We mould small plastic parts and want to sell a product of our own to schools and hobby shops. It is a six-wheeled beetle robot that the buyer solders and screws together, with two touch feelers in front.

1. Volume is 20,000 kits a year. The cost aim is €15 a kit ex works, without cells.
2. Built up, it fits within 200 x 165 x 90 mm and weighs no more than 300 g with cells.
3. It runs on 6 V from four AAA cells (IEC R03). The cells can be changed with a screwdriver. The on/off switch is within reach on the finished robot.
4. It runs on dry indoor floors at 0.3 m/s or more. Nothing but the wheels comes closer than 3 mm to the floor, so that it can pass over a cable.
5. When either feeler meets a flat wall head-on, the robot backs off at least 100 mm, turns and runs on. The owner can change the way it turns without soldering.
6. A hand pressing 50 N on the middle of the bare frame must not break it. Each feeler takes 15 N head-on at its tip, 10 N from the side and 3 N from above.
7. The drive and the electronics stay in view when it is finished, as it is for teaching.
8. A fourteen-year-old can build it with a cross-head screwdriver, pliers and a soldering iron. It needs no glue, and the wheels come off again.
9. Our presses take parts up to 100 x 100 mm, in tools with one side slide at most. Our packers can press parts together by hand press, but they do not solder.

The designer's answer:

**What the floor asks of the drive**

At the 300 g limit the robot weighs 2.94 N. The most that the floor can ask, at a friction of 1, is 2.94 x 17.5 / 2 = 26 mN m a side on wheels of 35 mm. That also covers turning on the spot, when all six wheels scrub. At 0.3 m/s such a wheel turns at about 165 rpm.

**Two motors, not six or one**

One motor cannot run one side against the other. Six small motors would each add about 17 g. Four more than I need is 67 g, which breaks the mass limit, and six draw 4.2 A stalled from AAA cells. So each side gets one bought size 130 motor, 6 V and 0.7 A stalled, and gears to its three wheels.

Behind its fuse I count on 7,000 rpm at light load and 2.1 mN m stalled; at 1 mN m the speed falls by 1 / 2.1, or 48%. The gears give 48/8 x (44/18)² = 35.85 to 1. That is 195 rpm, or 0.36 m/s, at light load. With three meshes at 90%, each side has 26 mN m at 0.19 m/s and 55 stalled, so the wheels slip before a motor stalls. At 0.3 m/s it has 55 x (1 - 0.3 / 0.36) = 9 mN m. One stage less would turn the 0.36 m/s into 0.9 and the 26 mN m into only 12.

**Wheels wider than their gears' spacing**

With module 0.5, the output gears of one side lie about 31 mm apart. Wheels of 35 mm on parallel shafts would overlap by 4 mm. Module 0.6 would spread the gears to 37 mm, but the 48-tooth gear would then be 30 mm across and hang 2.5 mm above the floor, below the limit of 3.

Instead the front and rear shafts splay by 15 degrees, which puts their rims 43 mm ahead of and behind the middle ones. The price is some sideways scrub, and end gears whose teeth taper by the same 15 degrees.

**One blue gear, used both ways round**

The motor's pinion drives a white 48/18 gear that runs free on the middle shaft. Its small teeth drive a blue 44/18 gear. That gear's 18 teeth turn one orange end gear and the green middle gear. The green gear passes the drive through a second blue gear to the other end, so all three wheels turn the same way at one speed.

The second blue gear sits only 11.3 mm from the motor's axis, and its large wheel has a radius of 11.5 mm. Turned end for end, that wheel lies 4.5 mm outboard of the pinion. One tool then serves all four places.

**Plain bearings for the price**

Twelve ball bearings would eat into the €15. A wheel carries about 0.5 N and its 3 mm shaft rubs at 31 mm/s, so moulded bores of 3.15 mm will do. The blue gears carry their own stub axles and need no pins. Gears are acetal, for low friction against the ABS frame. The output gears are pressed on knurled steel shafts by the packers, as are the pinions on the motors.

**A deck that carries everything**

Two clamshell halves a side would hide the gears. I hang separate plates and posts under one ribbed ABS deck, about 82 x 84 mm, which our presses take. The outer plates are of clear ABS, as grey ones would leave the gears in view only below and beside them. It costs more, but the two weigh only 6 g. The feet of all plates and posts sit in pockets, or against the shoulders of channels, 0.8 mm deep that set the gear positions, so the 18 screws from above only clamp. The upright pieces need one slide each, for their feet.

The hand load bends the deck at its middle, because the wheels stand 70 mm out: 25 N x 68 mm = 1,700 N mm at the narrow waist, through a screw hole. With six cross ribs of 1.8 x 3 mm, the second moment is about 230 mm⁴ and the top lies 3.0 mm from the neutral axis. That gives about 22 N/mm², against some 40 for ABS. Without those ribs it would be about 60.

An end shaft overhangs its bearing by 41 mm. A sixth of the 50 N gives 340 N mm, or 130 N/mm² in the steel. If only the four end wheels bear, it is 190. Soft C10C yields at about 200 and cold-drawn at about 300, so the shafts must be ordered cold-drawn.

**Motors that set their own mesh**

The motors lie on either side of a centre plate, each in cradle ribs under a steel strap with two M2 screws. Each 6 mm nose enters a 6.1 mm hole in the inner plate, which fixes the distance from the pinion to the white gear.

**Wheels**

Each is a hollow ABS cup, 1.8 mm thick, on a stem that slips over the shaft. One tapping screw bears on the shaft, so the cup comes off again.

**Feelers that a wall cannot jam**

A feeler pivoted behind the middle of its bumper would not move when pushed there. I put the pivot outboard of the whole bumper. The tip is 45 mm ahead of the pivot and 35 inboard, so it slides in along a wall up to a friction of 35/45 = 0.78.

A finger 18 mm from the pivot presses a microswitch, which takes about 6 N mm. On a wall of friction 0.4 that is 6 / (35 - 0.4 x 45) = 0.35 N. A wall met square touches both tips and so takes 0.7 N. The robot pushes 0.8 N if its wheels grip at only 0.3.

A peg on the feeler's tail runs in a slot of the feeler board, and the slot's ends are the stops. A 15 N blow at the tip puts 15 x 35 / 37 = 14 N on the peg, and the switch feels only its own spring.

**Boards, shell and leads**

The main board, 118 x 90 mm, stands on four bosses of the deck. It carries a timer and a reversing bridge for each motor, whose components are left to the circuit layout. Jumpers at the rear set the turn. The feeler board hangs below it on two 15 mm spacers.

Two stalled motors draw 1.4 A, so the board's 2 A fuse, which is not in the model yet, guards only against a short circuit, and not a motor that is held still. Each motor therefore has a resettable fuse of its own, which holds 0.25 A and trips at 0.5. I count on 1.5 ohm for it, beside the motor's 6 / 0.7 = 8.6. That leaves a stalled motor 6 / 10.1 = 0.6 A and 2.5 x 8.6 / 10.1 = 2.1 mN m, and takes some 200 rpm at light load. A turn on the spot asks up to 0.7 x 1 / 2.5, or about 0.3 A, but only for half a second. Tired cells lower the stall current too, so the rating has to be tested.

The shell is about 126 mm long, too large for our presses. It is vacuum formed from clear PET to a 0.7 mm wall, with a window over the switch and the jumpers.

The motors' leads pass between plates and posts, rise between the board's edge and the shell, and end in plugs. They are bought with their plugs on, as the builder has no crimping tool. The builder does all the soldering.

**Order of building**

- Strap the motors to the centre plate and screw it under the deck.
- Slide the inner plates over the motor noses, and fit the skid posts.
- On each side, fit one end shaft and its straight post, then the middle gears and the outer plate, then the other end shaft and its post.
- Fit the cups, the boards, the cell holder and last the shell.

For new cells, two screws free the shell.

**Check against the brief**

1. Cost: not costed; parts and tools for 20,000 kits a year have to be summed against the €15 before release. Plain bearings, shared mouldings and a formed shell serve it.
2. Size: met, about 173 x 148 x 81 mm. Mass: about 282 g as drawn, which leaves 18 g for the leads and the circuit's other parts; to be weighed.
3. Cells and switch: met, with two screws to the cells and a knob that stands 1.3 mm out of its 19 x 26 mm window.
4. Speed: 0.36 m/s at light load by calculation, or 0.33 with the end wheels' scrub at a friction of 1, to be tested. Floor clearance: 3.8 mm under the skids as drawn. Play in the bearings can take about 0.5 of that, so it must be measured on the first mouldings.
5. Wall: the feelers trip by calculation, but with little to spare on a slippery floor, so this is to be tested. Backing for 0.45 s gives about 150 mm; this and the turn are to be tested. Setting the turn: four pull-off jumpers lie under the window, but the circuit that reads them has still to be laid out.
6. Hand load: deck and cold-drawn shafts hold by calculation; posts and cups are to be tested. Feeler loads: to be tested.
7. View: missed. The gears show through the clear outer plates and the main board through the clear shell, but the cell holder covers the middle of that board. The timer and bridges must lie clear of the holder; whether they fit there has to be worked out.
8. No glue, removable wheels: met, as all joints are screwed, soldered, pressed or snapped, and one screw frees each cup. Tools: met, as the leads are bought with their plugs on. Whether a fourteen-year-old manages it is to be tested.
9. Press size, slides and packing: met. The largest moulding is the deck, 82 x 84 mm; no tool has more than one slide, and the packers only press.

Weak spots still open, to be put to those who set the brief:
- The feelers cover about 40 mm either side of the centre line, but the wheels reach 74, so a chair leg can catch a wheel unfelt.
- At the bumper's outer end a head-on push has a lever of only 3.5 mm, and may not trip the switch.
- The first mesh has little overlap from tooth to tooth, so it relies on the motor's pilot hole.
- Each corner post hangs on one screw.
One more has to be mended: the timer and bridges may end up hidden under the cell holder. The model that follows still lacks a layout that keeps them clear of it. Its release waits for that layout, for the sum of the costs and for the test of the motors' fuses.

design.py (build123d, millimetres) builds the pieces and their assembly, and ends with product, the parts list, where each made piece names the folder of its shop programs. Its other words: bodies: what moves as one, the first standing still; joins: how the copies of a body hold; joints: a tree, each at 0 in the pose drawn; stops: copies that meet at the end of a range; couples: gears, screws, belts and cables; followers: pushed along until they touch; rolls: how it runs on the floor; cables: drawn only; order: each copy with the way it comes from, and how far; show: about six seconds of the product at work; along: threaded on before the wire is fixed; yearly: how many are made in a year; spec: the ratings, loads, sizes and flows of such a product; drives: what moves each axis. Part 1 of 2:

FILE: design.py
"""Scarab robot kit: six cup wheels on two geared motors, two touch feelers and a clear shell."""
import math

from build123d import *


# ---------------------------------------------------------------- axes
# x points forward and y left. Each side is laid out in its own frame: x along the robot, y up, z outward.
AXLE_Z = 17.5
SPLAY = 15  # the end shafts point this far forward and back
END_X, END_OUT = 30.6, 23.8  # middle of an orange gear
MOTOR_X, MOTOR_UP = -10, 9.9
MOTOR_Z = AXLE_Z + MOTOR_UP
HALF_TRACK = 72.5  # rim of a middle cup
END_REACH = 47.5  # orange gear to the rim of its cup
SCREW_TURNS = {"front": 36, "middle": 48, "rear": -5}  # where the cups' set screws point

# ---------------------------------------------------------------- gears
MODULE, PRESSURE_ANGLE, THINNING = 0.5, 20, 0.06
PINION_TEETH, WHITE_TEETH, SMALL_TEETH, WHEEL_TEETH = 8, 48, 18, 44
RATIO = WHITE_TEETH / PINION_TEETH * (WHEEL_TEETH / SMALL_TEETH) ** 2
BLUE_X = MODULE * (SMALL_TEETH + WHEEL_TEETH) / 2
PINION_SHIFT, PINION_LONG = 0.25, 4.5
PINION_PRESS = 0.03  # light, as the ring under the teeth is thin; the knurl of the motor's shaft carries the torque
THIN_FACE, OUTPUT_FACE = 1.6, 2
WHITE_COLLAR, WHITE_LONG = 0.2, 4.2
WHITE_SUNK, WHITE_ROOM = 1, 0.5  # its hub lies loosely in a recess of the inner plate, which holds it until the shaft comes
BLUE_COLLAR, BLUE_PINION, BLUE_LONG, BLUE_HUB_D = 0.3, 6.2, 9, 3.6
GREEN_BACK, GREEN_LONG, HUB_D = 1.4, 4.5, 5.2
GREEN_HUB_D = 7.2  # its outer hub stands out round the clear tube, and takes the gate there
ORANGE_IN, ORANGE_OUT = 4.8, OUTPUT_FACE / 2  # hub end and outer face, from the middle of the teeth
WHITE_GATE_R, GREEN_GATE_R, ORANGE_GATE_R = 3.4, 3.1, 4.5  # the gates lie outside the thrust faces
END_PLAY = 0.15
SHAFT_D, SHAFT_LONG, SHAFT_CHAMFER = 3, 37.5, 0.3
STUB_D, STUB_LONG = 2.6, 3.7  # the blue gears' own axles, which show in the outer plates
STUB_BOSS_D, STUB_BOSS = 5, 1.8  # bosses between the plates keep the stubs in their bearings when a cup is tugged
CORE_D, CORE_RIB = 6, 1  # pockets in the blue pinions
RUN, BORE_PLAY, PRESS = 0.2, 0.15, 0.08  # play between mouldings, play round a shaft, and what a pressed bore is tight
PILOT_PLAY, LEAD_IN = 0.1, 0.3  # play of what a pocket or pilot locates, and the chamfer at its mouth
TUBE_D, TUBE_LONG = 4.8, 3.6

# ---------------------------------------------------------------- gear frame
DRAFT = 1
WALL = 1.8
INNER_OUT, OUTER_OUT = 17.5, 32.2  # inboard faces of the inner and the outer plate
STRAIGHT_OUT, SKID_OUT = 1.75, -4.95  # the posts' faces beside the orange gear
PLATE_WIDE, PLATE_UP, PLATE_DOWN, PLATE_R = 39, 24, 4.6, 3
NOTCH_DOWN, TIP_DOWN = 6, 14.5
BOSS_D, BOSS_LONG, INNER_BOSS_D = 6, 3, 7
FOOT_X, FOOT_OFF = 13.8, 3.3
FOOT_WIDE, FOOT_BOSS_D, FOOT_BOSS_LONG = 11, 6, 6.2
GUSSET_X, GUSSET_THICK, GUSSET_HIGH = 3.5, 1.3, 3
POST_NOSE_D = 6.6
POST_COLLAR = STRAIGHT_OUT - ORANGE_OUT - END_PLAY  # it takes the orange gear's thrust, and leaves room for its gate
SKID_LONG, SKID_WIDE, SKID_ANGLE = 18, 4.8, 39
PILOT_D, CLEAR_D, SMALL_PILOT_D = 2.4, 3.3, 2  # for tapping screws of 3 and of 2.6
DECK_Z, DECK_THICK, DECK_RIM, RIB, RIB_HIGH, CHANNEL = 43, 2, 3, 1.2, 2.3, 0.8
FOOT_UP, FOOT_REACH = DECK_Z + CHANNEL - AXLE_Z, FOOT_OFF + FOOT_BOSS_D / 2 + 0.3
INNER_SLIDE = 8.2  # an inner plate slides so far along the deck, over its motor's shaft and nose
SCREW_SEAT, SEAT_D = CHANNEL + 1, 6.4  # the sunk seats, which let a 3 x 7 screw go 6 into its foot
DECK_QUARTER = [(21.5, 5.5), (36, 10), (41.5, 33.5), (11, 42.5), (6, 35.5)]
SPINE_RIB_X, CROSS_RIB_Y, RIB_FORK = 3.3, 2.2, (37.3, 18.2)  # the deck's lattice
WAIST_RIBS, WAIST_THICK = [(9.5, 14.5), (FOOT_X, 18.3), (18.1, 24.3)], 1.8  # x and reach; they carry a hand's weight across the middle
TALL_X, TALL_Y, TALL_D = 22.8, 26.6, 6
CENTRE_WIDE, CENTRE_THICK, CENTRE_DOWN, CENTRE_FOOT, CENTRE_FOOT_LONG = 26, 2, 15.5, (3.7, 2.8), 6.2
MOTOR_D, MOTOR_FLATS, MOTOR_LONG, MOTOR_CAP, MOTOR_FACE = 20, 15, 25, 5, 17.4  # size 130
MOTOR_SHAFT_D, MOTOR_SHAFT_LONG, MOTOR_NOSE, MOTOR_TAB, MOTOR_TAB_LONG = 2, 8, 1.6, 6, 2.5
MOTOR_NOSE_D = 6  # the inner plate's hole pilots it, and so sets the first mesh
MOTOR_STOP = 2.5  # how far a rib of the centre plate reaches behind a motor
CRADLE_THICK, CRADLE_WIDE, CRADLE_HIGH = 1.4, 19.4, 2  # two ribs that take the motor's can
STRAP_THICK, STRAP_WIDE, STRAP_R, STRAP_OUT = 0.46, 6, 0.5, 9.5
STRAP_HOLE, STRAP_HOLE_D, STRAP_END, STRAP_CORNER = 13, 2.3, 15.3, 1
STRAP_DRAW = 0.2  # the flanges stand off the plate, so that the screws squeeze the motor
STRAP_HIGH = -MOTOR_X + MOTOR_FLATS / 2 - CENTRE_THICK / 2 - STRAP_DRAW

# ---------------------------------------------------------------- cups (z from the rim toward the robot)
CUP_D, CUP_WALL, CUP_DEEP, DOME_R, RECESS_D = 2 * AXLE_Z, 1.8, 17, 19.5, 11.5
LIP_R = 0.6  # both edges of the rim are rounded
STEP_D, STEP_END, STEM_D, STEM_END = 14.5, 19.5, 7.4, 29
SOCKET_FLOOR = 19.8
BLOCK_WIDE, BLOCK_HIGH, SET_SCREW_AT = 5.8, 7.2, 25
POCKET_WIDE, POCKET_LONG, POCKET_AT = 3.3, 3.2, 20.7
SET_SCREW_D, SET_SCREW_LONG = 2.6, 6.5  # its tip bites the shaft with the head still 0.8 off the block

# ---------------------------------------------------------------- boards, spacers, cells
BOARD_THICK, BOARD_Z = 1.6, 50
BOARD_TOP = BOARD_Z + BOARD_THICK
BOARD_HALF = [(57, 7.5), (62.3, 10.5), (62.3, 24), (36, 45), (-25, 45), (-56, 23.5)]
BOARD_R, BOARD_HOLE_D, PIN_HOLE_D = 1, 3.2, 1
SPACER_D, SHORT_SPACER, LONG_SPACER = 6, 10, 15
SPACER_STUD, SPACER_TAPPED, SPACER_SCREW = 5, 8, 8  # of the short spacers, and the M3 screws in all
SHELL_POSTS = [(1.5, -41), (1.5, 41)]
FRONT_POSTS = [(55.7, -17.5), (55.7, 17.5)]
HOLDER_X, HOLDER_Z = 6.5, BOARD_TOP + SHORT_SPACER
HOLDER_LONG, HOLDER_WIDE, HOLDER_HIGH, HOLDER_WALL, HOLDER_FLOOR = 53, 50, 13, 1.5, 2
CELL_D, CELL_LONG, BAY_D, CELL_PITCH = 10.3, 44.3, 10.7, 12  # IEC R03 (AAA), up to 10.5 x 44.5
CLIP_LONG, CLIP_BARB, CLIP_HIGH = 8, 0.35, 3.2  # the holder's clips round the cells
CELL_UP, CONTACT_THICK, SPRING_BITE = HOLDER_FLOOR + CELL_D / 2, 0.6, 0.2
CELL_ROOM = HOLDER_LONG / 2 - HOLDER_WALL - CONTACT_THICK
CELL_YS = [(k - 1.5) * CELL_PITCH for k in range(4)]
HOLDER_HOLES = [(0, CELL_YS[0]), (0, CELL_YS[3])]
HOLDER_POSTS = [(HOLDER_X + x, y) for x, y in HOLDER_HOLES]
PITCH, PLUG_PITCH, PLUG_HIGH = 2.54, 2.5, 9.5  # pin headers, and JST XH plugs
LED_UP, LED_BEND = 3.2, 2.5
GRID = PITCH / 2  # the main board's pin holes lie on it
GREEN_LEDS, RED_LEDS = [(30 * GRID, way * 27 * GRID) for way in (-1, 1)], [(36 * GRID, way * 22 * GRID) for way in (-1, 1)]
SUPPLY_SOCKET = (-37 * GRID, -18 * GRID, 0)  # x, y, turn
MOTOR_SOCKETS = [(35 * GRID, 8 * GRID, 0), (35 * GRID, 16 * GRID, 0)]  # right, left
FEELER_SOCKET = (41 * GRID, 0, 90)
MOTOR_FUSES = [(-26 * GRID, k * GRID) for k in (18, 23)]  # behind the holder, under the left wing case
FUSE_D, FUSE_THICK, FUSE_UP, FUSE_PITCH = 7.4, 3, 7, 4 * GRID
SWITCH_AT, SWITCH_PITCH, SWITCH_TRAVEL = (-40 * GRID, 0), 3 * GRID, 3
JUMPERS = [(-33 * GRID, k * 2 * PITCH) for k in (-1.5, -0.5, 0.5, 1.5)]
JUMPER_SET = (-1, -1, 1, 1)  # right side back, left side forward: a right turn in both steps
WIRE_D = 1.2

# ---------------------------------------------------------------- feelers (the left one; the right is its mirror image)
FEELER_BOARD_TOP = BOARD_Z - LONG_SPACER
FEELER_BOARD_HALF = [(68.5, 18.5), (74.2, 23), (74.2, 32), (68, 32), (65, 34), (58, 34), (52, 30.5), (43.7, 32.4), (38.6, 19.5)]
FEELER_Z, FEELER_THICK = 41, 2
FEELER_UP = FEELER_Z - FEELER_BOARD_TOP
FEELER_OUTLINE = [(63.5, 5.2), (69.7, 6.3), (75.2, 27.3), (98.1, 29.2), (107.5, 8.2), (110.8, 8.8), (102.2, 39), (91.5, 39.4), (91.1, 44.2),
                  (75.9, 44.9), (71.7, 50.3), (51.5, 36.8), (56, 26.5), (63.2, 21.5)]
RINGS = [(67.8, 37.6, 8.2, 4.6), (83.8, 35.7, 6.2, 3.2), (99.4, 33.7, 5, 2.4)]  # x, y, outside, hole
RING_HIGH, RING_R = 0.8, 0.5
DIMPLES, DIMPLE_DEEP = [(56.8, 35.1, 3.5), (75.8, 37.8, 4.5), (92.8, 34.2, 3.5)], 0.1  # x, y, across
BUMPER, BUMPER_THICK, BUMPER_DOWN, BUMPER_UP = ((102.8, 38.8), (111.5, 7.2)), 1.5, 1, 2.8
# The pivot lies outboard of the whole bumper, so a push anywhere on it swings the feeler in. The tip is 45 ahead and 35 inboard: it slides on a wall up to a friction of 0.78.
PIVOT, PIVOT_D, PIVOT_PLAY = (67.5, 42.3), 4, 0.2
FEELER_SWING = 6.5  # 10 degrees at the switch's lever; pressed together, the two tips stay 3 apart
FEELER_SCREW_D, FEELER_SCREW_LONG, FEELER_SCREW_HEAD, FEELER_PILOT_D, FEELER_PILOT_LONG = 2, 4, 6, 1.6, 4.5
# The tail ends in a peg that runs in a slot of the board: the slot's ends take every knock, and a screw holds the tail down.
PEG, PEG_HUB_D, PEG_CORE_D, SLOT_ROOM = (49, 10), 6, 3, 0.4
PEG_CORE_DOWN = FEELER_UP + BOARD_THICK + PIVOT_PLAY - FEELER_PILOT_LONG
TAIL, TAIL_THICK, TAIL_DOWN = ((65.5, 7), PEG), 2.3, 4
SHOE_D = 2  # under the tail's root; it rides on the board
BRACE_END, BRACE_THICK, BRACE_DOWN = (67.5, 24), 1.4, 2.5  # a rib from the tail's root
FINGER, FINGER_D, FINGER_DOWN = (57, 27.5), 2.4, 5  # it presses the lever near its end, 18 from the pivot: 6 N mm, or 0.35 N at the tip on a wall of friction 0.4
BRACKET_TURN, BRACKET_SCREW, BRACKET_DOWEL = 247, 13.5, 20  # the way from the pivot to the bracket's two feet
EYE_D, EYE_HIGH, BRACKET_FOOT_D, BRACKET_POST_D, BRACKET_WEB, DOWEL_D, BRACKET_HOLE_D = 7.4, 3, 5.4, 3.8, 1.4, 2.4, 2.8
# The switch has its own frame: the origin at the lever's pin, the lever along y when the button is home. It clicks at two thirds of the swing; at the stop the lever's end has 0.9 to spare.
LEVER_HINGE, MICRO_TURN, LEVER_LONG, LEVER_THICK = (49.9, 18.3), -17, 12.5, 0.4
MICRO_AT, MICRO_SIZE, BUTTON_AT = (-4, 5.2), (6.5, 12.8, 5.8), 4
MICRO_PINS = [(-8.5, MICRO_AT[1] + k * 2 * PITCH) for k in (-1, 0, 1)]  # common, closing contact, unused
FEELER_PADS = [(44.5, k * PITCH) for k in (-1, 0, 1)]  # right switch, common, left switch

# ---------------------------------------------------------------- shell (inside sizes; z from the ledge's underside)
SHELL_THICK, SHELL_R, SHELL_DRAFT = 0.7, 1.5, 6
LEDGE_Z, RIM_Z = BOARD_TOP + SHORT_SPACER, 43.8
SKIRT_HALF = [(62.6, 24.4), (37, 46.4), (-26, 46.4), (-58, 24.6)]
BACK_HALF = [(70, 22), (46, 23.3), (31, 35), (-70, 35), (-70, 18), (-30.5, 18)]
BACK_HIGH, BACK_NOSE = 15.6, (37, 55.5)
BACK_REAR = [(14, -32, -56), (25, -30, -53.8), (38, -19, -35.5)]  # y, and the x at which the wing cases leave the top and meet the ledge
SPINE_WIDE, SPINE_REAR, SPINE_NOSE, SPINE_HIGH = 16, -27, (29, 60.5), 19
WINDOW_X, WINDOW_LONG, WINDOW_WIDE, WINDOW_R = -45, 19, 26, 4  # over the switch and the jumpers
SHELL_HOLE_D = 3.4

UP = (Align.CENTER, Align.CENTER, Align.MIN)
DOWN = (Align.CENTER, Align.CENTER, Align.MAX)


def polar(radius, degrees):
    return radius * math.cos(math.radians(degrees)), radius * math.sin(math.radians(degrees))


def both_sides(half):
    """The outline whose left half is given."""
    return half + [(x, -y) for x, y in reversed(half)]


def four(x, y):
    return [(x, y), (-x, y), (-x, -y), (x, -y)]


def mirrored(points):
    return [(x, way * y) for way in (-1, 1) for x, y in points]


def row(x, y, turn, count, pitch):
    """The places of a row of pins about x, y; unturned it lies along x."""
    return [tuple(a + b for a, b in zip((x, y), polar((k - (count - 1) / 2) * pitch, turn))) for k in range(count)]


def on_end_shaft(along):
    """Plan position of a point of the front left shaft, measured outward from its gear."""
    dy, dx = polar(along, SPLAY)
    return END_X + dx, END_OUT + dy


def swung(point, degrees):
    """A point of the left feeler, turned about its pivot."""
    p = Vector(*point) - Vector(*PIVOT)
    p = p.rotate(Axis.Z, degrees) + Vector(*PIVOT)
    return p.X, p.Y


def on_bracket(along):
    """Plan position of a point of the left bracket, measured from the pivot."""
    return tuple(a + b for a, b in zip(PIVOT, polar(along, BRACKET_TURN)))


def on_switch(point):
    """Plan position of a point of the left microswitch."""
    p = Vector(*point).rotate(Axis.Z, MICRO_TURN) + Vector(*LEVER_HINGE)
    return p.X, p.Y


INNER_SCREW = (FOOT_X, INNER_OUT + WALL + FOOT_OFF)
OUTER_SCREW = (FOOT_X, OUTER_OUT + WALL + FOOT_OFF)
STRAIGHT_SCREW = on_end_shaft(STRAIGHT_OUT + WALL + FOOT_OFF)
SKID_SCREW = on_end_shaft(SKID_OUT - WALL - FOOT_OFF)
CENTRE_SCREWS = [CENTRE_FOOT, (-CENTRE_FOOT[0], -CENTRE_FOOT[1])]
DECK_SCREWS = [*CENTRE_SCREWS, *four(*INNER_SCREW), *four(*SKID_SCREW), *four(*STRAIGHT_SCREW), *four(*OUTER_SCREW)]
MAIN_BOARD_HOLES = [(BOARD_HOLE_D, four(TALL_X, TALL_Y) + SHELL_POSTS + HOLDER_POSTS + FRONT_POSTS)]
FEELER_BOARD_HOLES = [(BOARD_HOLE_D, FRONT_POSTS), (BRACKET_HOLE_D, mirrored([on_bracket(BRACKET_SCREW)])), (DOWEL_D + PILOT_PLAY, mirrored([on_bracket(BRACKET_DOWEL)]))]
SWITCH_PINS = [on_switch(pin) for pin in MICRO_PINS]
GAP_OUT = INNER_OUT + WALL + END_PLAY  # where the gears between the plates begin
GREEN_OUT = GAP_OUT + WHITE_LONG + END_PLAY
MIDDLE_SHAFT_OUT = HALF_TRACK - SOCKET_FLOOR - SHAFT_LONG
END_SHAFT_OUT = END_REACH - SOCKET_FLOOR - SHAFT_LONG


# ================================================================ gears and shafts
def teeth(count, z, shift=0.0, turn=0.0, addendum=1.0):
    """The section at height z of an involute gear with a tooth on the x axis, turned by so many pitches."""
    angle = math.radians(PRESSURE_ANGLE)
    pitch_r = MODULE * count / 2
    base, root, tip = pitch_r * math.cos(angle), pitch_r + MODULE * (shift - 1.25), pitch_r + MODULE * (shift + addendum)
    thick = MODULE * (math.pi / 2 + 2 * shift * math.tan(angle)) - THINNING

    def half(r):
        roll = math.acos(min(base / r, 1))
        return math.degrees(thick / (2 * pitch_r) + math.tan(angle) - angle - math.tan(roll) + roll)

    start = max(base, root + MODULE / 4)
    flank = [(r, half(r)) for r in (start, (start + tip) / 2, tip)]
    foot = half(start) * (0.95 if count < 12 else 1.05)
    edges = []
    for k in range(count):
        middle = (k + turn) * 360 / count
        rising = [(*polar(r, middle - a), z) for r, a in flank]
        falling = [(*polar(r, middle + a), z) for r, a in reversed(flank)]
        first, last, following = [(*polar(root, middle + a), z) for a in (-foot, foot, 360 / count - foot)]
        edges += [Edge.make_line(first, rising[0]), Edge.make_three_point_arc(*rising), Edge.make_line(rising[2], falling[0]),
                  Edge.make_three_point_arc(*falling), Edge.make_line(falling[2], last), Edge.make_line(last, following)]
    return Face(Wire(edges))


def bore(d, z0, z1, lead=LEAD_IN):
    """A hole along z with a lead-in at both mouths."""
    r = d / 2
    with BuildPart() as tool:
        with BuildSketch(Plane.XZ):
            Polygon((0, z0), (r + lead, z0), (r, z0 + lead), (r, z1 - lead), (r + lead, z1), (0, z1), align=None)
        revolve()
    return tool.part


def pilot(d, long, lead=LEAD_IN):
    """A cored hole with a lead-in, from its mouth at z = 0."""
    with BuildPart() as tool:
        Cylinder(d / 2, long, align=UP)
        Cone(d / 2 + lead, d / 2, lead, align=UP)
    return tool.part


def make_pinion():
    with BuildPart() as p:
        extrude(teeth(PINION_TEETH, 0, PINION_SHIFT, 0.5, 0.8), PINION_LONG, dir=(0, 0, 1))
        add(bore(MOTOR_SHAFT_D - PINION_PRESS, 0, PINION_LONG, 0.15), mode=Mode.SUBTRACT)
    return p.part


def make_white_gear():
    with BuildPart() as p:
        with Locations((0, 0, WHITE_COLLAR)):
            Cylinder(HUB_D / 2, WHITE_COLLAR + WHITE_SUNK, align=DOWN)
        extrude(teeth(WHITE_TEETH, WHITE_COLLAR), THIN_FACE, dir=(0, 0, 1))
        extrude(teeth(SMALL_TEETH, WHITE_LONG, turn=0.5), WHITE_LONG - WHITE_COLLAR - THIN_FACE, dir=(0, 0, -1))
        add(bore(SHAFT_D + BORE_PLAY, -WHITE_SUNK, WHITE_LONG), mode=Mode.SUBTRACT)
    return p.part


def make_blue_gear():
    """It runs on a stub axle at each end; four pockets core out the pinion."""
    with BuildPart() as p:
        for height in (-BLUE_COLLAR, BLUE_LONG - BLUE_COLLAR):
            with BuildSketch(Plane.XY.offset(BLUE_COLLAR)):
                Circle(BLUE_HUB_D / 2 + 0.1)
            extrude(amount=height, taper=DRAFT / 2)
        with Locations((0, 0, -STUB_LONG)):
            add(rod(STUB_D, BLUE_LONG + 2 * STUB_LONG, SHAFT_CHAMFER))
        extrude(teeth(WHEEL_TEETH, BLUE_COLLAR), THIN_FACE, dir=(0, 0, 1))
        extrude(teeth(SMALL_TEETH, BLUE_COLLAR + THIN_FACE, turn=0.5), BLUE_PINION, dir=(0, 0, 1))
        with BuildSketch(Plane.XY.offset(BLUE_COLLAR + THIN_FACE + BLUE_PINION)):
            Circle(CORE_D / 2)
            Circle(BLUE_HUB_D / 2 + 0.1, mode=Mode.SUBTRACT)
            for turn in (0, 90):
                Rectangle(CORE_D, CORE_RIB, rotation=turn, mode=Mode.SUBTRACT)
        extrude(amount=-BLUE_PINION, taper=DRAFT / 2, mode=Mode.SUBTRACT)
    return p.part


def make_green_gear():
    with BuildPart() as p:
        Cylinder(HUB_D / 2, GREEN_BACK, align=UP)
        with Locations((0, 0, GREEN_BACK)):
            Cylinder(GREEN_HUB_D / 2, GREEN_LONG - GREEN_BACK, align=UP)
        extrude(teeth(WHEEL_TEETH, GREEN_BACK), OUTPUT_FACE, dir=(0, 0, 1))
        add(bore(SHAFT_D - PRESS, 0, GREEN_LONG), mode=Mode.SUBTRACT)
    return p.part


def make_orange_gear():
    """Its teeth taper by the splay, so that they lie along the blue pinion's."""
    shift = OUTPUT_FACE / 2 * math.tan(math.radians(SPLAY)) / MODULE
    with BuildPart() as p:
        loft([teeth(WHEEL_TEETH, way * OUTPUT_FACE / 2, way * shift) for way in (-1, 1)], ruled=True)
        with BuildSketch():
            Circle(HUB_D / 2)
        extrude(amount=-ORANGE_IN, taper=DRAFT / 2)
        add(bore(SHAFT_D - PRESS, -ORANGE_IN, ORANGE_OUT, 0.25), mode=Mode.SUBTRACT)
    return p.part


def rod(d, long, edge):
    with BuildPart() as p:
        Cylinder(d / 2, long, align=UP)
        chamfer(p.edges().filter_by(GeomType.CIRCLE), edge)
    return p.part


def make_middle_shaft():
    """Drawn plain; it is knurled under the green gear"""
    return rod(SHAFT_D, SHAFT_LONG, SHAFT_CHAMFER)


def make_end_shaft():
    """Drawn plain; it is knurled under the orange gear"""
    return rod(SHAFT_D, SHAFT_LONG, SHAFT_CHAMFER)


def make_spacer_tube():
    with BuildPart() as p:
        Cylinder(TUBE_D / 2, TUBE_LONG, align=UP)
        Cylinder((SHAFT_D + RUN) / 2, TUBE_LONG, align=UP, mode=Mode.SUBTRACT)
    return p.part


# ================================================================ gear frame
def sole(play=0.0, longer=0.0):
    """The outline of a foot, with y = 0 at the flat back of its plate or post."""
    half, side = (FOOT_WIDE + play) / 2, WALL + longer
    with BuildSketch() as s:
        with BuildLine():
            Polyline((0.3 - half, side + 1.5), (-half, side), (-half, 0), (half, 0), (half, side), (half - 0.3, side + 1.5))
            ThreePointArc((half - 0.3, side + 1.5), (0, side + FOOT_REACH + play), (0.3 - half, side + 1.5))
        make_face()
    return s.sketch


def foot(gusset_long, gusset_lean=0.0):
    """The screw foot of a plate or post: a half-round flange, a boss under it and two gussets."""
    slope = math.tan(math.radians(DRAFT))
    with BuildPart() as p:
        with BuildSketch(Plane.XZ.offset(-FOOT_UP)):
            add(sole())
        extrude(amount=FOOT_UP - PLATE_UP)
        with BuildSketch(Plane.XZ.offset(-FOOT_UP)):
            with Locations((0, WALL + FOOT_OFF)):
                Circle(FOOT_BOSS_D / 2)
            Polygon((-GUSSET_X, 0), (GUSSET_X, 0), (GUSSET_X, WALL + 2), (FOOT_BOSS_D / 2 - 0.1, WALL + FOOT_OFF), (-FOOT_BOSS_D / 2 + 0.1, WALL + FOOT_OFF), (-GUSSET_X, WALL + 2), align=None)
        extrude(amount=FOOT_BOSS_LONG)
        with BuildSketch(Plane.YZ):
            under_boss = FOOT_UP - FOOT_BOSS_LONG
            Polygon((under_boss, WALL), (under_boss + 2 * slope * FOOT_REACH, WALL + FOOT_REACH), (under_boss, WALL + FOOT_REACH), align=None)
        extrude(amount=FOOT_WIDE, both=True, mode=Mode.SUBTRACT)
        for way in (-1, 1):
            with BuildSketch(Plane(origin=(way * GUSSET_X, FOOT_UP - 1, 0), x_dir=(-way * gusset_lean, -1, 0), z_dir=(-1, way * gusset_lean, 0))):
                Polygon((0, 0.5), (gusset_long, 0.5), (gusset_long, WALL + 0.3), (1, WALL + GUSSET_HIGH), (0, WALL + GUSSET_HIGH), align=None)
            extrude(amount=GUSSET_THICK / 2, both=True)
        with Locations(Plane.XZ.offset(-FOOT_UP)):
            with Locations((0, WALL + FOOT_OFF)):
                add(pilot(PILOT_D, FOOT_BOSS_LONG), mode=Mode.SUBTRACT)
    return p.part


def bearing_boss(long=BOSS_LONG):
    with BuildPart() as p:
        with BuildSketch(Plane.XY.offset(WALL)):
            Circle(BOSS_D / 2)
        extrude(amount=long, taper=DRAFT)
    return p.part


def make_outer_plate():
    with BuildPart() as p:
        with BuildSketch() as s:
            with Locations((0, -PLATE_DOWN)):
                Rectangle(PLATE_WIDE, PLATE_DOWN + PLATE_UP, align=(Align.CENTER, Align.MIN))
            fillet(s.vertices().group_by(Axis.Y)[0], PLATE_R)
        extrude(amount=WALL)
        with Locations((-FOOT_X, 0), (FOOT_X, 0)):
            add(foot(18))
        add(bearing_boss())
        add(bore(SHAFT_D + BORE_PLAY, 0, WALL + BOSS_LONG), mode=Mode.SUBTRACT)
        with Locations((-BLUE_X, 0), (BLUE_X, 0)):
            Cylinder(STUB_BOSS_D / 2, STUB_BOSS, align=DOWN)
            add(bore(STUB_D + BORE_PLAY, -STUB_BOSS, WALL, 0.2), mode=Mode.SUBTRACT)
    return p.part


def make_inner_plate():
    w = PLATE_WIDE / 2
    with BuildPart() as p:
        with BuildSketch() as s:
            Polygon((-w, PLATE_UP), (-w, -TIP_DOWN), (0, -NOTCH_DOWN), (w, -TIP_DOWN), (w, PLATE_UP), align=None)
            fillet(s.vertices().filter_by(lambda v: v.Y < 0), 2)
        extrude(amount=WALL)
        with Locations((MOTOR_X, MOTOR_UP)):
            add(pilot(MOTOR_NOSE_D + PILOT_PLAY, WALL), mode=Mode.SUBTRACT)
        with Locations((-FOOT_X, 0), (FOOT_X, 0)):
            add(foot(9))
        inboard = INNER_OUT - MIDDLE_SHAFT_OUT
        with BuildSketch():
            Circle(INNER_BOSS_D / 2)
        extrude(amount=-inboard, taper=DRAFT)
        add(bore(SHAFT_D + BORE_PLAY, -inboard, WALL - WHITE_SUNK), mode=Mode.SUBTRACT)
        with Locations(Pos(0, 0, WALL) * Rot(180, 0, 0)):
            add(pilot(HUB_D + WHITE_ROOM, WHITE_SUNK), mode=Mode.SUBTRACT)
        with Locations((-BLUE_X, 0), (BLUE_X, 0)):
            Cylinder(STUB_BOSS_D / 2, WALL + STUB_BOSS, align=UP)
            add(bore(STUB_D + BORE_PLAY, 0, WALL + STUB_BOSS, 0.2), mode=Mode.SUBTRACT)
    return p.part


def post(skid=0, collar=0.0):
    """A shaft post; skid is the way along x that its skid points, and the collar stands on its flat back."""
    with BuildPart() as p:
        with BuildSketch():
            Circle(POST_NOSE_D / 2)
            Polygon((-POST_NOSE_D / 2, 0), (POST_NOSE_D / 2, 0), (FOOT_WIDE / 2, PLATE_UP), (-FOOT_WIDE / 2, PLATE_UP), align=None)
            if skid:
                x, y = polar(SKID_LONG, -SKID_ANGLE)
                SlotCenterPoint((skid * x / 2, y / 2), (skid * x, y), SKID_WIDE)
        extrude(amount=WALL)
        add(foot(20, 0.06))
        add(bearing_boss())
        if collar:
            Cylinder(BOSS_D / 2, collar, align=DOWN)
        add(bore(SHAFT_D + BORE_PLAY, -collar, WALL + BOSS_LONG), mode=Mode.SUBTRACT)
    return p.part


def make_straight_post():
    return post(collar=POST_COLLAR)


def make_skid_post_d():
    return post(-1)


def make_skid_post_e():
    return post(1)


def make_centre_plate():
    """x across the robot, y up from the motors' axes, z along it. Each face has a foot, and two cradles and an end stop for a motor."""
    top = DECK_Z + CHANNEL - MOTOR_Z
    pad = -MOTOR_X - MOTOR_FLATS / 2
    with BuildPart() as p:
        with BuildSketch() as s:
            with Locations((0, -CENTRE_DOWN)):
                Rectangle(CENTRE_WIDE, CENTRE_DOWN + top, align=(Align.CENTER, Align.MIN))
            fillet(s.vertices().group_by(Axis.Y)[0], 2)
            with Locations(*four(STRAP_OUT, STRAP_HOLE)):
                Circle(STRAP_HOLE_D / 2, mode=Mode.SUBTRACT)
        extrude(amount=CENTRE_THICK / 2, both=True)
        for way in (-1, 1):
            with BuildSketch():
                with Locations((way * (STRAP_OUT + 2), 0), (way * 2, 0)):
                    Rectangle(CRADLE_THICK, CRADLE_WIDE)
            extrude(amount=way * (pad + CRADLE_HIGH), taper=DRAFT)
            with BuildSketch(Plane.YZ):
                with Locations((0, -way * MOTOR_X)):
                    add(motor_section(0, PILOT_PLAY), rotation=90)
            extrude(amount=way * MOTOR_FACE, mode=Mode.SUBTRACT)
            with BuildSketch():
                with Locations((way * (MOTOR_FACE - MOTOR_LONG - RIB / 2 - 0.05), 0)):
                    Rectangle(RIB, 9)
            extrude(amount=way * (pad + MOTOR_STOP), taper=DRAFT)
            z, x = way * CENTRE_FOOT[0], way * CENTRE_FOOT[1]
            with BuildSketch(Plane.XZ.offset(-top)):
                with Locations((x, z)):
                    Circle(2.8)
                Polygon((x - 3.1, 0), (x + 3.1, 0), (x + 2.75, z), (x - 2.75, z), align=None)
            extrude(amount=CENTRE_FOOT_LONG)
            with BuildSketch(Plane.YZ):
                under = top - CENTRE_FOOT_LONG
                Polygon((under, way * CENTRE_THICK / 2), (under + 0.2, way * 7), (under, way * 7), align=None)
            extrude(amount=CENTRE_WIDE, both=True, mode=Mode.SUBTRACT)
            with Locations(Plane.XZ.offset(-top)):
                with Locations((x, z)):
                    add(pilot(PILOT_D, CENTRE_FOOT_LONG), mode=Mode.SUBTRACT)
    return p.part


def pocket(outline):
    """A foot's seat under the deck, with a lead-in all round."""
    with BuildSketch() as mouth:
        add(outline)
        offset(amount=LEAD_IN, kind=Kind.INTERSECTION)
    with BuildPart() as p:
        extrude(mouth.sketch, LEAD_IN, dir=(0, 0, 1), taper=45)
        extrude(outline, CHANNEL, dir=(0, 0, 1))
    return p.part


def make_top_plate():
    """z = 0 is its underside. Skid posts and centre plate drop into pockets; the other feet slide in along channels and stop at a shoulder, which sets the gears' end play."""
    half = DECK_QUARTER + [(-x, y) for x, y in reversed(DECK_QUARTER)]
    with BuildSketch() as outline:
        Polygon(*both_sides(half), align=None)
        fillet(outline.vertices(), 2.5)
    with BuildSketch() as inside:
        add(outline.sketch)
        offset(amount=-1.5)
    tall = (TALL_X, TALL_Y)
    ribs = [((SPINE_RIB_X, 8), (SPINE_RIB_X, 35)), ((8, CROSS_RIB_Y), (21, CROSS_RIB_Y)), ((8, 5), RIB_FORK), (RIB_FORK, (30.2, 36)),
            ((SPINE_RIB_X, 20.6), INNER_SCREW), (INNER_SCREW, (40, 33.4)), ((20.8, 6), (7.5, 36.5)), (SKID_SCREW, tall), (tall, OUTER_SCREW), ((SPINE_RIB_X, 29.5), OUTER_SCREW)]
    with BuildPart() as p:
        with BuildSketch(Plane.XY.offset(DECK_THICK)):
            add(outline.sketch)
        extrude(amount=-DECK_THICK)
        with BuildSketch(Plane.XY.offset(DECK_THICK)):
            add(outline.sketch)
            add(inside.sketch, mode=Mode.SUBTRACT)
        extrude(amount=DECK_RIM)
        with BuildSketch(Plane.XY.offset(DECK_THICK)):
            for a, b in ribs:
                for start, end in zip(four(*a), four(*b)):
                    SlotCenterPoint((Vector(start) + Vector(end)) / 2, end, RIB)
            with Locations(*DECK_SCREWS):
                Circle(SEAT_D / 2 + RIB)
            with Locations(*DECK_SCREWS):
                Circle(SEAT_D / 2, mode=Mode.SUBTRACT)
            add(outline.sketch, mode=Mode.INTERSECT)
        extrude(amount=RIB_HIGH)
        with BuildSketch(Plane.XY.offset(DECK_THICK)):
            for x, reach in WAIST_RIBS:
                with Locations((-x, 0), (x, 0)):
                    SlotCenterToCenter(2 * reach, WAIST_THICK, rotation=90)
        extrude(amount=DECK_RIM)
        with BuildSketch(Plane.XY.offset(SCREW_SEAT)):
            with Locations(*DECK_SCREWS):
                Circle(SEAT_D / 2)
        extrude(amount=DECK_THICK + DECK_RIM, mode=Mode.SUBTRACT)
        with BuildSketch(Plane.XY.offset(DECK_THICK)):
            with Locations(*four(*tall)):
                Circle(TALL_D / 2)
        extrude(amount=BOARD_Z - DECK_Z - DECK_THICK, taper=DRAFT)
        open_channel, inner_channel, skid_pocket = [pocket(sole(PILOT_PLAY, longer)) for longer in (15, INNER_SLIDE, 0)]
        for turn in (0, 180):
            for way in (-1, 1):
                plate, end = Rot(0, 0, turn) * Pos(way * FOOT_X, 0), Rot(0, 0, turn) * Pos(way * END_X, END_OUT) * Rot(0, 0, -way * SPLAY)
                for place, seat in ((plate * Pos(0, INNER_OUT), inner_channel), (plate * Pos(0, OUTER_OUT), open_channel),
                                    (end * Pos(0, STRAIGHT_OUT), open_channel), (end * Pos(0, SKID_OUT) * Rot(0, 0, 180), skid_pocket)):
                    add(place * seat, mode=Mode.SUBTRACT)
        with BuildSketch(mode=Mode.PRIVATE) as slit:
            Rectangle(CENTRE_THICK + PILOT_PLAY, CENTRE_WIDE + PILOT_PLAY)
        with BuildSketch(mode=Mode.PRIVATE) as square:
            Rectangle(FOOT_BOSS_D + 3 * RUN, FOOT_BOSS_D + 3 * RUN)
        add(pocket(slit.sketch), mode=Mode.SUBTRACT)
        with Locations(*CENTRE_SCREWS):
            add(pocket(square.sketch), mode=Mode.SUBTRACT)
        with Locations(*DECK_SCREWS):
            Cylinder(CLEAR_D / 2, DECK_THICK, align=UP, mode=Mode.SUBTRACT)
        with Locations(*four(*tall)):
            add(bore(PILOT_D, 0, BOARD_Z - DECK_Z), mode=Mode.SUBTRACT)
    return p.part


def make_motor_strap():
    """x up the motor's flat, y along the motor, z = 0 under its flanges."""
    t, w, h = STRAP_THICK, MOTOR_D / 2, STRAP_HIGH
    with BuildPart() as p:
        with BuildSketch(Plane.XZ) as s:
            right = [(STRAP_END, 0), (STRAP_END, t), (w + t, t), (w + t, h + t)]
            inner = [(w, h), (w, 0)]
            Polygon(*right, *[(-x, z) for x, z in reversed(right)], *[(-x, z) for x, z in reversed(inner)], *inner, align=None)
            for corners, r in (([(w, h), (w + t, t)], STRAP_R), ([(w + t, h + t), (w, 0)], STRAP_R + t)):
                fillet([v for v in s.vertices() if any(math.dist((abs(v.X), v.Y), c) < 0.01 for c in corners)], r)
        extrude(amount=STRAP_WIDE / 2, both=True)
        fillet(p.edges().filter_by(Axis.Z).filter_by(lambda e: abs(e.center().X) > STRAP_END - 0.01), STRAP_CORNER)
        with Locations((-STRAP_HOLE, 0), (STRAP_HOLE, 0)):
            Cylinder(STRAP_HOLE_D / 2, t, align=UP, mode=Mode.SUBTRACT)
    return p.part


# ================================================================ cup
def make_cup():
    """A hollow half ball on a stem; the set screw stands in the block on +y."""
    r, step, lean = CUP_D / 2, STEP_D / 2, math.tan(math.radians(DRAFT))
    root = CUP_DEEP - 1
    with BuildPart() as p:
        with BuildSketch(Plane.XZ) as s:
            with BuildLine():
                RadiusArc((r, 0), (step, CUP_DEEP), -DOME_R)
                Polyline((step, CUP_DEEP), (step - 0.2, STEP_END), (STEM_D / 2, STEP_END), (STEM_D / 2 - lean * (STEM_END - STEP_END), STEM_END), (0, STEM_END), (0, 0), (r, 0))
            make_face()
            fillet(s.vertices().sort_by(Axis.X)[-1], LIP_R)
        revolve()
        with BuildSketch(Plane.XZ):
            with Locations((0, SET_SCREW_AT)):
                Circle(BLOCK_WIDE / 2)
            Polygon((-BLOCK_WIDE / 2 - 0.2, root), (BLOCK_WIDE / 2 + 0.2, root), (BLOCK_WIDE / 2, SET_SCREW_AT), (-BLOCK_WIDE / 2, SET_SCREW_AT), align=None)
        extrude(amount=-BLOCK_HIGH - 0.3)
        with BuildSketch(Plane.YZ):
            Polygon((BLOCK_HIGH + 0.25, CUP_DEEP), (BLOCK_HIGH + 1, CUP_DEEP), (BLOCK_HIGH + 1, STEM_END), (BLOCK_HIGH - 0.1, STEM_END), align=None)
        extrude(amount=BLOCK_WIDE, both=True, mode=Mode.SUBTRACT)
        add(cup_hollow(), mode=Mode.SUBTRACT)
        with Locations(Pos(0, 0, STEM_END) * Rot(180, 0, 0)):
            add(pilot(SHAFT_D + RUN / 2, STEM_END - SOCKET_FLOOR), mode=Mode.SUBTRACT)
        add(cup_cores(), mode=Mode.SUBTRACT)
    return p.part


def cup_hollow():
    r, floor = CUP_D / 2, STEP_END - CUP_WALL
    with BuildPart() as p:
        with BuildSketch(Plane.XZ):
            with BuildLine():
                RadiusArc((r - CUP_WALL, LIP_R), (RECESS_D / 2, floor - 2), CUP_WALL - DOME_R)
                Polyline((RECESS_D / 2, floor - 2), (RECESS_D / 2 - 0.2, floor), (0, floor), (0, 0), (r - CUP_WALL + LIP_R, 0))
                RadiusArc((r - CUP_WALL + LIP_R, 0), (r - CUP_WALL, LIP_R), LIP_R)
            make_face()
        revolve()
    return p.part


def cup_cores(high=BLOCK_HIGH + 1):
    """The square core-out and the set screw's hole, up to y = high."""
    with BuildPart() as p:
        with BuildSketch(Plane.XZ.offset(0.7 - STEM_D / 2)):
            with Locations((0, POCKET_AT)):
                Rectangle(POCKET_WIDE - 0.15, POCKET_LONG - 0.15)
        extrude(amount=STEM_D / 2 - 0.7 - high, taper=-DRAFT)
        with BuildSketch(Plane.XZ.offset(-1)):
            with Locations((0, SET_SCREW_AT)):
                Circle(SMALL_PILOT_D / 2)
        extrude(amount=1 - high)
    return p.part


# ================================================================ feelers
def spigot(d, long):
    """A pin whose free end, at z = 0, is chamfered."""
    with BuildPart() as p:
        Cylinder(d / 2, long, align=UP)
        chamfer(p.edges().sort_by(Axis.Z)[0], LEAD_IN)
    return p.part


def feeler_plate():
    with BuildSketch() as s:
        Polygon(*FEELER_OUTLINE, align=None)
        fillet(s.vertices(), 0.6)
    return s.sketch


def ring(outside, hole):
    """A raised, rounded collar on the feeler's top face."""
    with BuildPart() as p:
        add(sleeve(outside, hole, RING_HIGH))
        fillet(p.edges().group_by(Axis.Z)[-1], RING_R)
    return p.part


def feeler(side):
    """The left feeler in plan coordinates, with z = 0 its underside; side -1 gives the right one."""
    pivot_end, peg_end = -EYE_HIGH - PIVOT_PLAY, -FEELER_UP - BOARD_THICK - PIVOT_PLAY
    with BuildPart() as p:
        extrude(feeler_plate(), FEELER_THICK, dir=(0, 0, 1), taper=DRAFT)
        for (a, b), thick, reaches in ((BUMPER, BUMPER_THICK, (-BUMPER_DOWN, FEELER_THICK + BUMPER_UP)), (TAIL, TAIL_THICK, (-TAIL_DOWN, FEELER_THICK)),
                                       ((TAIL[0], BRACE_END), BRACE_THICK, (-BRACE_DOWN,))):
            for amount in reaches:
                with BuildSketch():
                    SlotCenterPoint((Vector(a) + Vector(b)) / 2, b, thick)
                extrude(amount=amount, taper=DRAFT if abs(amount) > 3 else 0)
        for x, y, outside, hole in RINGS:
            with Locations((x, y)):
                Cylinder(hole / 2, FEELER_THICK, align=UP, mode=Mode.SUBTRACT)
            with Locations((x, y, FEELER_THICK)):
                add(ring(outside, hole))
        for x, y, across in DIMPLES:
            with Locations((x, y, FEELER_THICK)):
                Cylinder(across / 2, DIMPLE_DEEP, align=DOWN, mode=Mode.SUBTRACT)
        for at, across, down in ((FINGER, FINGER_D, FINGER_DOWN), (TAIL[0], SHOE_D, FEELER_UP), (PEG, PEG_HUB_D, FEELER_UP)):
            with BuildSketch():
                with Locations(at):
                    Circle(across / 2)
            extrude(amount=-down, taper=DRAFT / 2)
        with Locations(PEG):
            Cylinder(PEG_HUB_D / 2, FEELER_THICK, align=UP)
        for at, end, long in ((PIVOT, pivot_end, -pivot_end), (PEG, peg_end, BOARD_THICK + PIVOT_PLAY)):
            with Locations((*at, end)):
                add(spigot(PIVOT_D, long))
                add(pilot(FEELER_PILOT_D, FEELER_PILOT_LONG, 0.2), mode=Mode.SUBTRACT)
        with BuildSketch(Plane.XY.offset(FEELER_THICK)):
            with Locations(PEG):
                Circle(PEG_CORE_D / 2)
        extrude(amount=-FEELER_THICK - PEG_CORE_DOWN, taper=DRAFT, mode=Mode.SUBTRACT)
        if side < 0:
            mirror(about=Plane.XZ, mode=Mode.REPLACE)
    return p.part


def make_left_feeler():
    return feeler(1)


def make_right_feeler():
    return feeler(-1)


def make_feeler_bracket():
    """It carries a feeler's pivot out beyond the board. x runs from the eye to the feet, and z = 0 lies on the board"""
    under = FEELER_UP - EYE_HIGH
    with BuildPart() as p:
        with BuildSketch(Plane.XY.offset(under)):
            Circle(EYE_D / 2)
            with Locations((BRACKET_DOWEL, 0)):
                Circle(BRACKET_POST_D / 2 + 0.4)
            make_hull()
        extrude(amount=EYE_HIGH - RUN)
        with Locations((0, 0, FEELER_UP)):
            Cylinder(EYE_D / 2 - 0.3, RUN, align=DOWN)
        with BuildSketch(Plane.XY.offset(under)):
            for x, across in ((BRACKET_SCREW, BRACKET_FOOT_D), (BRACKET_DOWEL, BRACKET_POST_D)):
                with Locations((x, 0)):
                    Circle(across / 2)
        extrude(amount=-under, taper=DRAFT)
        with BuildSketch(Plane.XZ):
            Polygon((EYE_D / 2, under), (BRACKET_SCREW - BRACKET_FOOT_D, 0), (BRACKET_DOWEL, 0), (BRACKET_DOWEL, under), align=None)
        extrude(amount=BRACKET_WEB / 2, both=True)
        with Locations((BRACKET_DOWEL, 0, -BOARD_THICK)):
            add(spigot(DOWEL_D, BOARD_THICK))
        add(bore(PIVOT_D + RUN, under, FEELER_UP, 0.2), mode=Mode.SUBTRACT)
        with Locations((BRACKET_SCREW, 0)):
            add(pilot(SMALL_PILOT_D, FEELER_UP), mode=Mode.SUBTRACT)
    return p.part


# ================================================================ shell
def drafted(points, high, under, grow):
    """A drafted block from under the ledge to high above it; points is its outline at the ledge, before it is grown."""
    with BuildPart() as p:
        with BuildSketch(Plane.XY.offset(-under)):
            Polygon(*points, align=None)
            offset(amount=grow + under * math.tan(math.radians(SHELL_DRAFT)), kind=Kind.INTERSECTION)
        extrude(amount=under + high + grow, dir=(0, 0, 1), taper=SHELL_DRAFT)
    return p.part


def beyond_arch(high, start, end, grow, y=0):
    """What lies outside an arch that leaves the top at x = start and meets the ledge at x = end."""
    way = math.copysign(1, end - start)
    top, toe = high + grow, end + way * (grow + 0.6)
    with BuildSketch(Plane.XZ.offset(-y)) as s:
        with BuildLine():
            Bezier((start, top), (start + 0.64 * (toe - start), top), (start + 0.94 * (toe - start), 0.62 * top), (toe, -4))
            Polyline((toe, -4), (way * 90, -4), (way * 90, top + 5), (start, top + 5), (start, top))
        make_face()
    return s.sketch


def creases(block):
    """The sharp edges of a block, but for those of its base."""
    def sharp(edge):
        a, b = [face.normal_at(edge @ 0.5) for face in block.faces() if edge in face.edges()]
        return a.dot(b) < 0.999

    base = block.bounding_box().min.Z
    return [edge for edge in block.edges() if edge.bounding_box().max.Z > base + 0.01 and sharp(edge)]


def shell_form(grow=0.0):
    """The solid that the shell is formed over: skirt, back with two wing cases, and spine."""
    with BuildPart() as skirt:
        add(drafted(both_sides(SKIRT_HALF), 0, LEDGE_Z - RIM_Z + 4, grow))
        fillet(creases(skirt.part), SHELL_R + grow)
    with BuildPart() as back:
        add(drafted(both_sides(BACK_HALF), BACK_HIGH, 1.5, grow))
        extrude(beyond_arch(BACK_HIGH, *BACK_NOSE, grow), 60, both=True, mode=Mode.SUBTRACT)
        for way in (1, -1):
            loft([beyond_arch(BACK_HIGH, start, end, grow, way * y) for y, start, end in BACK_REAR], mode=Mode.SUBTRACT)
        fillet(creases(back.part), SHELL_R + grow)
    with BuildPart() as spine:
        add(drafted(both_sides([(70, SPINE_WIDE), (SPINE_REAR, SPINE_WIDE)]), SPINE_HIGH, 1, grow))
        extrude(beyond_arch(SPINE_HIGH, *SPINE_NOSE, grow), 60, both=True, mode=Mode.SUBTRACT)
        fillet(creases(spine.part), SHELL_R + grow)
    with BuildPart() as p:
        add([skirt.part, back.part, spine.part])
    return p.part


def make_shell():
    with BuildPart() as p:
        add(shell_form(SHELL_THICK))
        add(shell_form(), mode=Mode.SUBTRACT)
        split(bisect_by=Plane.XY.offset(RIM_Z - LEDGE_Z))
        with BuildSketch():
            with Locations((WINDOW_X, 0)):
                RectangleRounded(WINDOW_LONG, WINDOW_WIDE, WINDOW_R)
            with Locations(*SHELL_POSTS):
                Circle(SHELL_HOLE_D / 2)
        extrude(amount=1, both=True, mode=Mode.SUBTRACT)
    return p.part


# ================================================================ boards
def board(half, holes):
    with BuildPart() as p:
        with BuildSketch() as s:
            Polygon(*both_sides(half), align=None)
            fillet(s.vertices(), BOARD_R)
            for d, places in holes:
                with Locations(*places):
                    Circle(d / 2, mode=Mode.SUBTRACT)
        extrude(amount=BOARD_THICK)
    return p.part


def make_main_board():
    pins = [*row(*FEELER_SOCKET, 3, PLUG_PITCH), *row(*SWITCH_AT, 90, 3, SWITCH_PITCH)]
    pins += [pin for socket in (SUPPLY_SOCKET, *MOTOR_SOCKETS) for pin in row(*socket, 2, PLUG_PITCH)]
    pins += [pin for at in JUMPERS for pin in row(*at, 0, 3, PITCH)]
    pins += [pin for at in GREEN_LEDS + RED_LEDS for pin in row(*at, 90, 2, PITCH)]
    pins += [pin for at in MOTOR_FUSES for pin in row(*at, 0, 2, FUSE_PITCH)]
    return board(BOARD_HALF, [*MAIN_BOARD_HOLES, (PIN_HOLE_D, pins)])


def make_feeler_board():
    """Each feeler's peg meets the ends of its slot at the ends of the swing."""
    with BuildPart() as p:
        add(board(FEELER_BOARD_HALF, [*FEELER_BOARD_HOLES, (PIN_HOLE_D, mirrored(SWITCH_PINS) + FEELER_PADS)]))
        with BuildSketch():
            for rest, pressed in zip(mirrored([PEG]), mirrored([swung(PEG, -FEELER_SWING)])):
                travel = Vector(pressed) - Vector(rest)
                with Locations(Vector(rest) + travel / 2):
                    SlotOverall(travel.length + PIVOT_D, PIVOT_D + SLOT_ROOM, rotation=math.degrees(math.atan2(travel.Y, travel.X)))
        extrude(amount=BOARD_THICK, mode=Mode.SUBTRACT)
    return p.part


# ================================================================ bought parts
def pan_screw(d, long, head_d, head_high, tip_d, tip_long):
    r = head_d / 2
    with BuildPart() as p:
        with BuildSketch(Plane.XZ):
            with BuildLine():
                Polyline((0.63 * r, head_high), (0, head_high), (0, -long), (tip_d / 2, -long), (d / 2, tip_long - long), (d / 2, 0), (r, 0), (r, 0.5 * head_high))
                TangentArc((r, 0.5 * head_high), (0.63 * r, head_high), tangent=(0, 1))
            make_face()
        revolve()
        add(cross_recess(d, head_high), mode=Mode.SUBTRACT)
    return p.part


def cross_recess(d, top):
    with BuildPart() as p:
        for plane in (Plane.XZ, Plane.YZ):
            with BuildSketch(plane):
                Polygon((-d / 2, top), (-d / 6, top - d / 2), (d / 6, top - d / 2), (d / 2, top), align=None)
            extrude(amount=d / 9, both=True)
    return p.part


def make_tapping_screw(d, long):
    return pan_screw(d, long, 1.9 * d, 0.83 * d, 0.2 * d, 0.8 * d)


def make_machine_screw(d, long):
    """ISO 7045."""
    return pan_screw(d, long, {2: 4, 3: 5.6}[d], 0.8 * d, 0.76 * d, 0.12 * d)

def make_feeler_screw():
    """A tapping screw with a washer head."""
    flange = 0.5
    with BuildPart() as p:
        add(pan_screw(FEELER_SCREW_D, FEELER_SCREW_LONG, 1.8 * FEELER_SCREW_D, 0.8 * FEELER_SCREW_D, 0.6 * FEELER_SCREW_D, 0.3 * FEELER_SCREW_D))
        Cylinder(FEELER_SCREW_HEAD / 2, flange, align=UP)
    return p.part


def make_holder_screw():
    """ISO 7046 M3; z = 0 is the top of its head."""
    with BuildPart() as p:
        with BuildSketch(Plane.XZ):
            Polygon((0, 0), (0, -SPACER_SCREW), (1.15, -SPACER_SCREW), (1.5, 0.35 - SPACER_SCREW), (1.5, -1.25), (2.75, 0), align=None)
        revolve()
        add(cross_recess(3, 0), mode=Mode.SUBTRACT)
    return p.part


def nut(d, across, high, collar=0.0):
    with BuildPart() as p:
        with BuildSketch():
            RegularPolygon(across / 2, 6, major_radius=False)
        extrude(amount=high)
        if collar:
            with Locations((0, 0, high)):
                Cone(0.475 * across, 0.4 * across, collar, align=UP)
        Cylinder(d / 2, high + collar, align=UP, mode=Mode.SUBTRACT)
    return p.part


def make_short_spacer():
    """Tapped from above, with a stud below."""
    with BuildPart() as p:
        Cylinder(SPACER_D / 2, SHORT_SPACER, align=UP)
        Cylinder(1.5, SPACER_STUD, align=DOWN)
        with Locations((0, 0, SHORT_SPACER)):
            Cylinder(1.5, SPACER_TAPPED, align=DOWN, mode=Mode.SUBTRACT)
    return p.part


def sleeve(outside, hole, long):
    with BuildPart() as p:
        Cylinder(outside / 2, long, align=UP)
        Cylinder(hole / 2, long, align=UP, mode=Mode.SUBTRACT)
    return p.part


def motor_section(z, play=0.0):
    with BuildSketch(Plane.XY.offset(z)) as s:
        Circle((MOTOR_D + play) / 2)
        Rectangle(MOTOR_FLATS, MOTOR_D, mode=Mode.INTERSECT)
    return s.sketch


def make_motor():
    with BuildPart() as p:
        extrude(motor_section(0), MOTOR_CAP - MOTOR_LONG)
        fillet(p.edges().group_by(Axis.Z)[-1], 0.8)
        Cylinder(MOTOR_NOSE_D / 2, MOTOR_NOSE, align=UP)
        Cylinder(MOTOR_SHAFT_D / 2 + 0.02, 2 * MOTOR_LONG, mode=Mode.SUBTRACT)
    return p.part


def make_motor_cap():
    with BuildPart() as p:
        extrude(motor_section(-MOTOR_LONG), MOTOR_CAP)
        with Locations((0, 0, -MOTOR_LONG)):
            Cylinder(4, 2, align=DOWN)
            with Locations((0, -MOTOR_TAB), (0, MOTOR_TAB)):
                Box(2, 0.4, MOTOR_TAB_LONG, align=DOWN)
        Cylinder(MOTOR_SHAFT_D / 2 + 0.02, MOTOR_LONG + 1.1, align=DOWN, mode=Mode.SUBTRACT)
    return p.part


def make_motor_shaft():
    """z = 0 is its rear end. Drawn plain; it is knurled under the pinion"""
    return rod(MOTOR_SHAFT_D, MOTOR_LONG + 1 + MOTOR_SHAFT_LONG, 0.2)


def make_holder():
    """Each cell snaps in between two pairs of clips."""
    bays = [(y, HOLDER_FLOOR + BAY_D / 2) for y in CELL_YS]
    with BuildPart() as p:
        with BuildSketch():
            RectangleRounded(HOLDER_LONG, HOLDER_WIDE, 1)
        extrude(amount=HOLDER_HIGH)
        inside = HOLDER_LONG - 2 * HOLDER_WALL
        with BuildSketch(Plane.YZ):
            with Locations(*bays):
                Circle(BAY_D / 2)
            with Locations((0, CELL_UP - 1.5)):
                Rectangle(3 * CELL_PITCH + BAY_D + RUN, HOLDER_HIGH, align=(Align.CENTER, Align.MIN))
        extrude(amount=inside / 2, both=True, mode=Mode.SUBTRACT)
        for x in (-inside / 4, inside / 4):
            with BuildSketch(Plane.YZ.offset(x)):
                with Locations((0, HOLDER_FLOOR)):
                    Rectangle(HOLDER_WIDE, BAY_D / 2 + CLIP_HIGH, align=(Align.CENTER, Align.MIN))
                with Locations(*bays):
                    Circle(BAY_D / 2, mode=Mode.SUBTRACT)
                    mouth = CELL_D / 2 - CLIP_BARB
                    Polygon(*[(way * y, z) for way in (1, -1) for y, z in ((mouth, 0), (mouth, CLIP_HIGH - 1), (mouth + 0.5, CLIP_HIGH))[::way]], align=None, mode=Mode.SUBTRACT)
            extrude(amount=CLIP_LONG / 2, both=True)
        with Locations((0, 0, HOLDER_HIGH)):
            Box(14, HOLDER_WIDE, 3, align=DOWN, mode=Mode.SUBTRACT)
        with Locations(*[(0, y, CELL_UP) for y in CELL_YS]):
            Cylinder(1.25, HOLDER_LONG, rotation=(0, 90, 0), mode=Mode.SUBTRACT)
        with Locations(*[(x, y, HOLDER_FLOOR) for x, y in HOLDER_HOLES]):
            Cylinder(2.9, 2, align=UP, mode=Mode.SUBTRACT)
            Cone(1.6, 2.75, 1.15, align=DOWN, mode=Mode.SUBTRACT)
            Cylinder(1.6, HOLDER_FLOOR, align=DOWN, mode=Mode.SUBTRACT)
    return p.part


def contact(places):
    """Riveted contacts; z = 0 is the inside of the holder's end wall, and z points at the cells."""
    with BuildPart() as p:
        with BuildSketch():
            with Locations(*places):
                Circle(3.6)
            if len(places) > 1:
                Rectangle(CELL_PITCH, 2)
        extrude(amount=CONTACT_THICK)
        with Locations(*places):
            Cylinder(1.25, HOLDER_WALL, align=DOWN)
            with Locations((0, 0, -HOLDER_WALL)):
                Cylinder(2.1, 0.4, align=DOWN)
            with Locations((0, 0, -0.3)):
                Cylinder(0.8, HOLDER_WALL + 0.1, align=DOWN, mode=Mode.SUBTRACT)
    return p.part


def make_holder_link():
    return contact([(-CELL_PITCH / 2, 0), (CELL_PITCH / 2, 0)])


def make_holder_terminal():
    return contact([(0, 0)])


def make_holder_spring():
    """A conical coil, 9 long when free, as the cell has compressed it. It is drawn a little into the contact and the cell that it presses on"""
    wire, turns, large, small = 0.6, 4, 3.1, 2
    rise = 2 * CELL_ROOM - CELL_LONG + 2 * SPRING_BITE - wire
    points = [(*polar(large + (small - large) * k / (4 * turns), 90 * k), wire / 2 - SPRING_BITE + rise * k / (4 * turns)) for k in range(4 * turns + 1)]
    with BuildPart() as p:
        with BuildLine():
            first = arc = ThreePointArc(*points[:3])
            for end in points[4::2]:
                arc = TangentArc(arc @ 1, end, tangent=arc % 1)
        with BuildSketch(Plane(first @ 0, z_dir=first % 0)):
            Circle(wire / 2)
        sweep()
    return p.part


def make_cell():
    with BuildPart() as p:
        add(rod(CELL_D, CELL_LONG - 1.2, 0.4))
        Cylinder(1.85, CELL_LONG, align=UP)
    return p.part


def solder_pins(places, up=0.0):
    """The metal pins of a bought part are drawn square, and in one piece with its body"""
    with BuildPart() as p:
        with Locations(*[(x, y, -BOARD_THICK - 1) for x, y in places]):
            Box(0.64, 0.64, BOARD_THICK + 1 + up, align=UP)
    return p.part
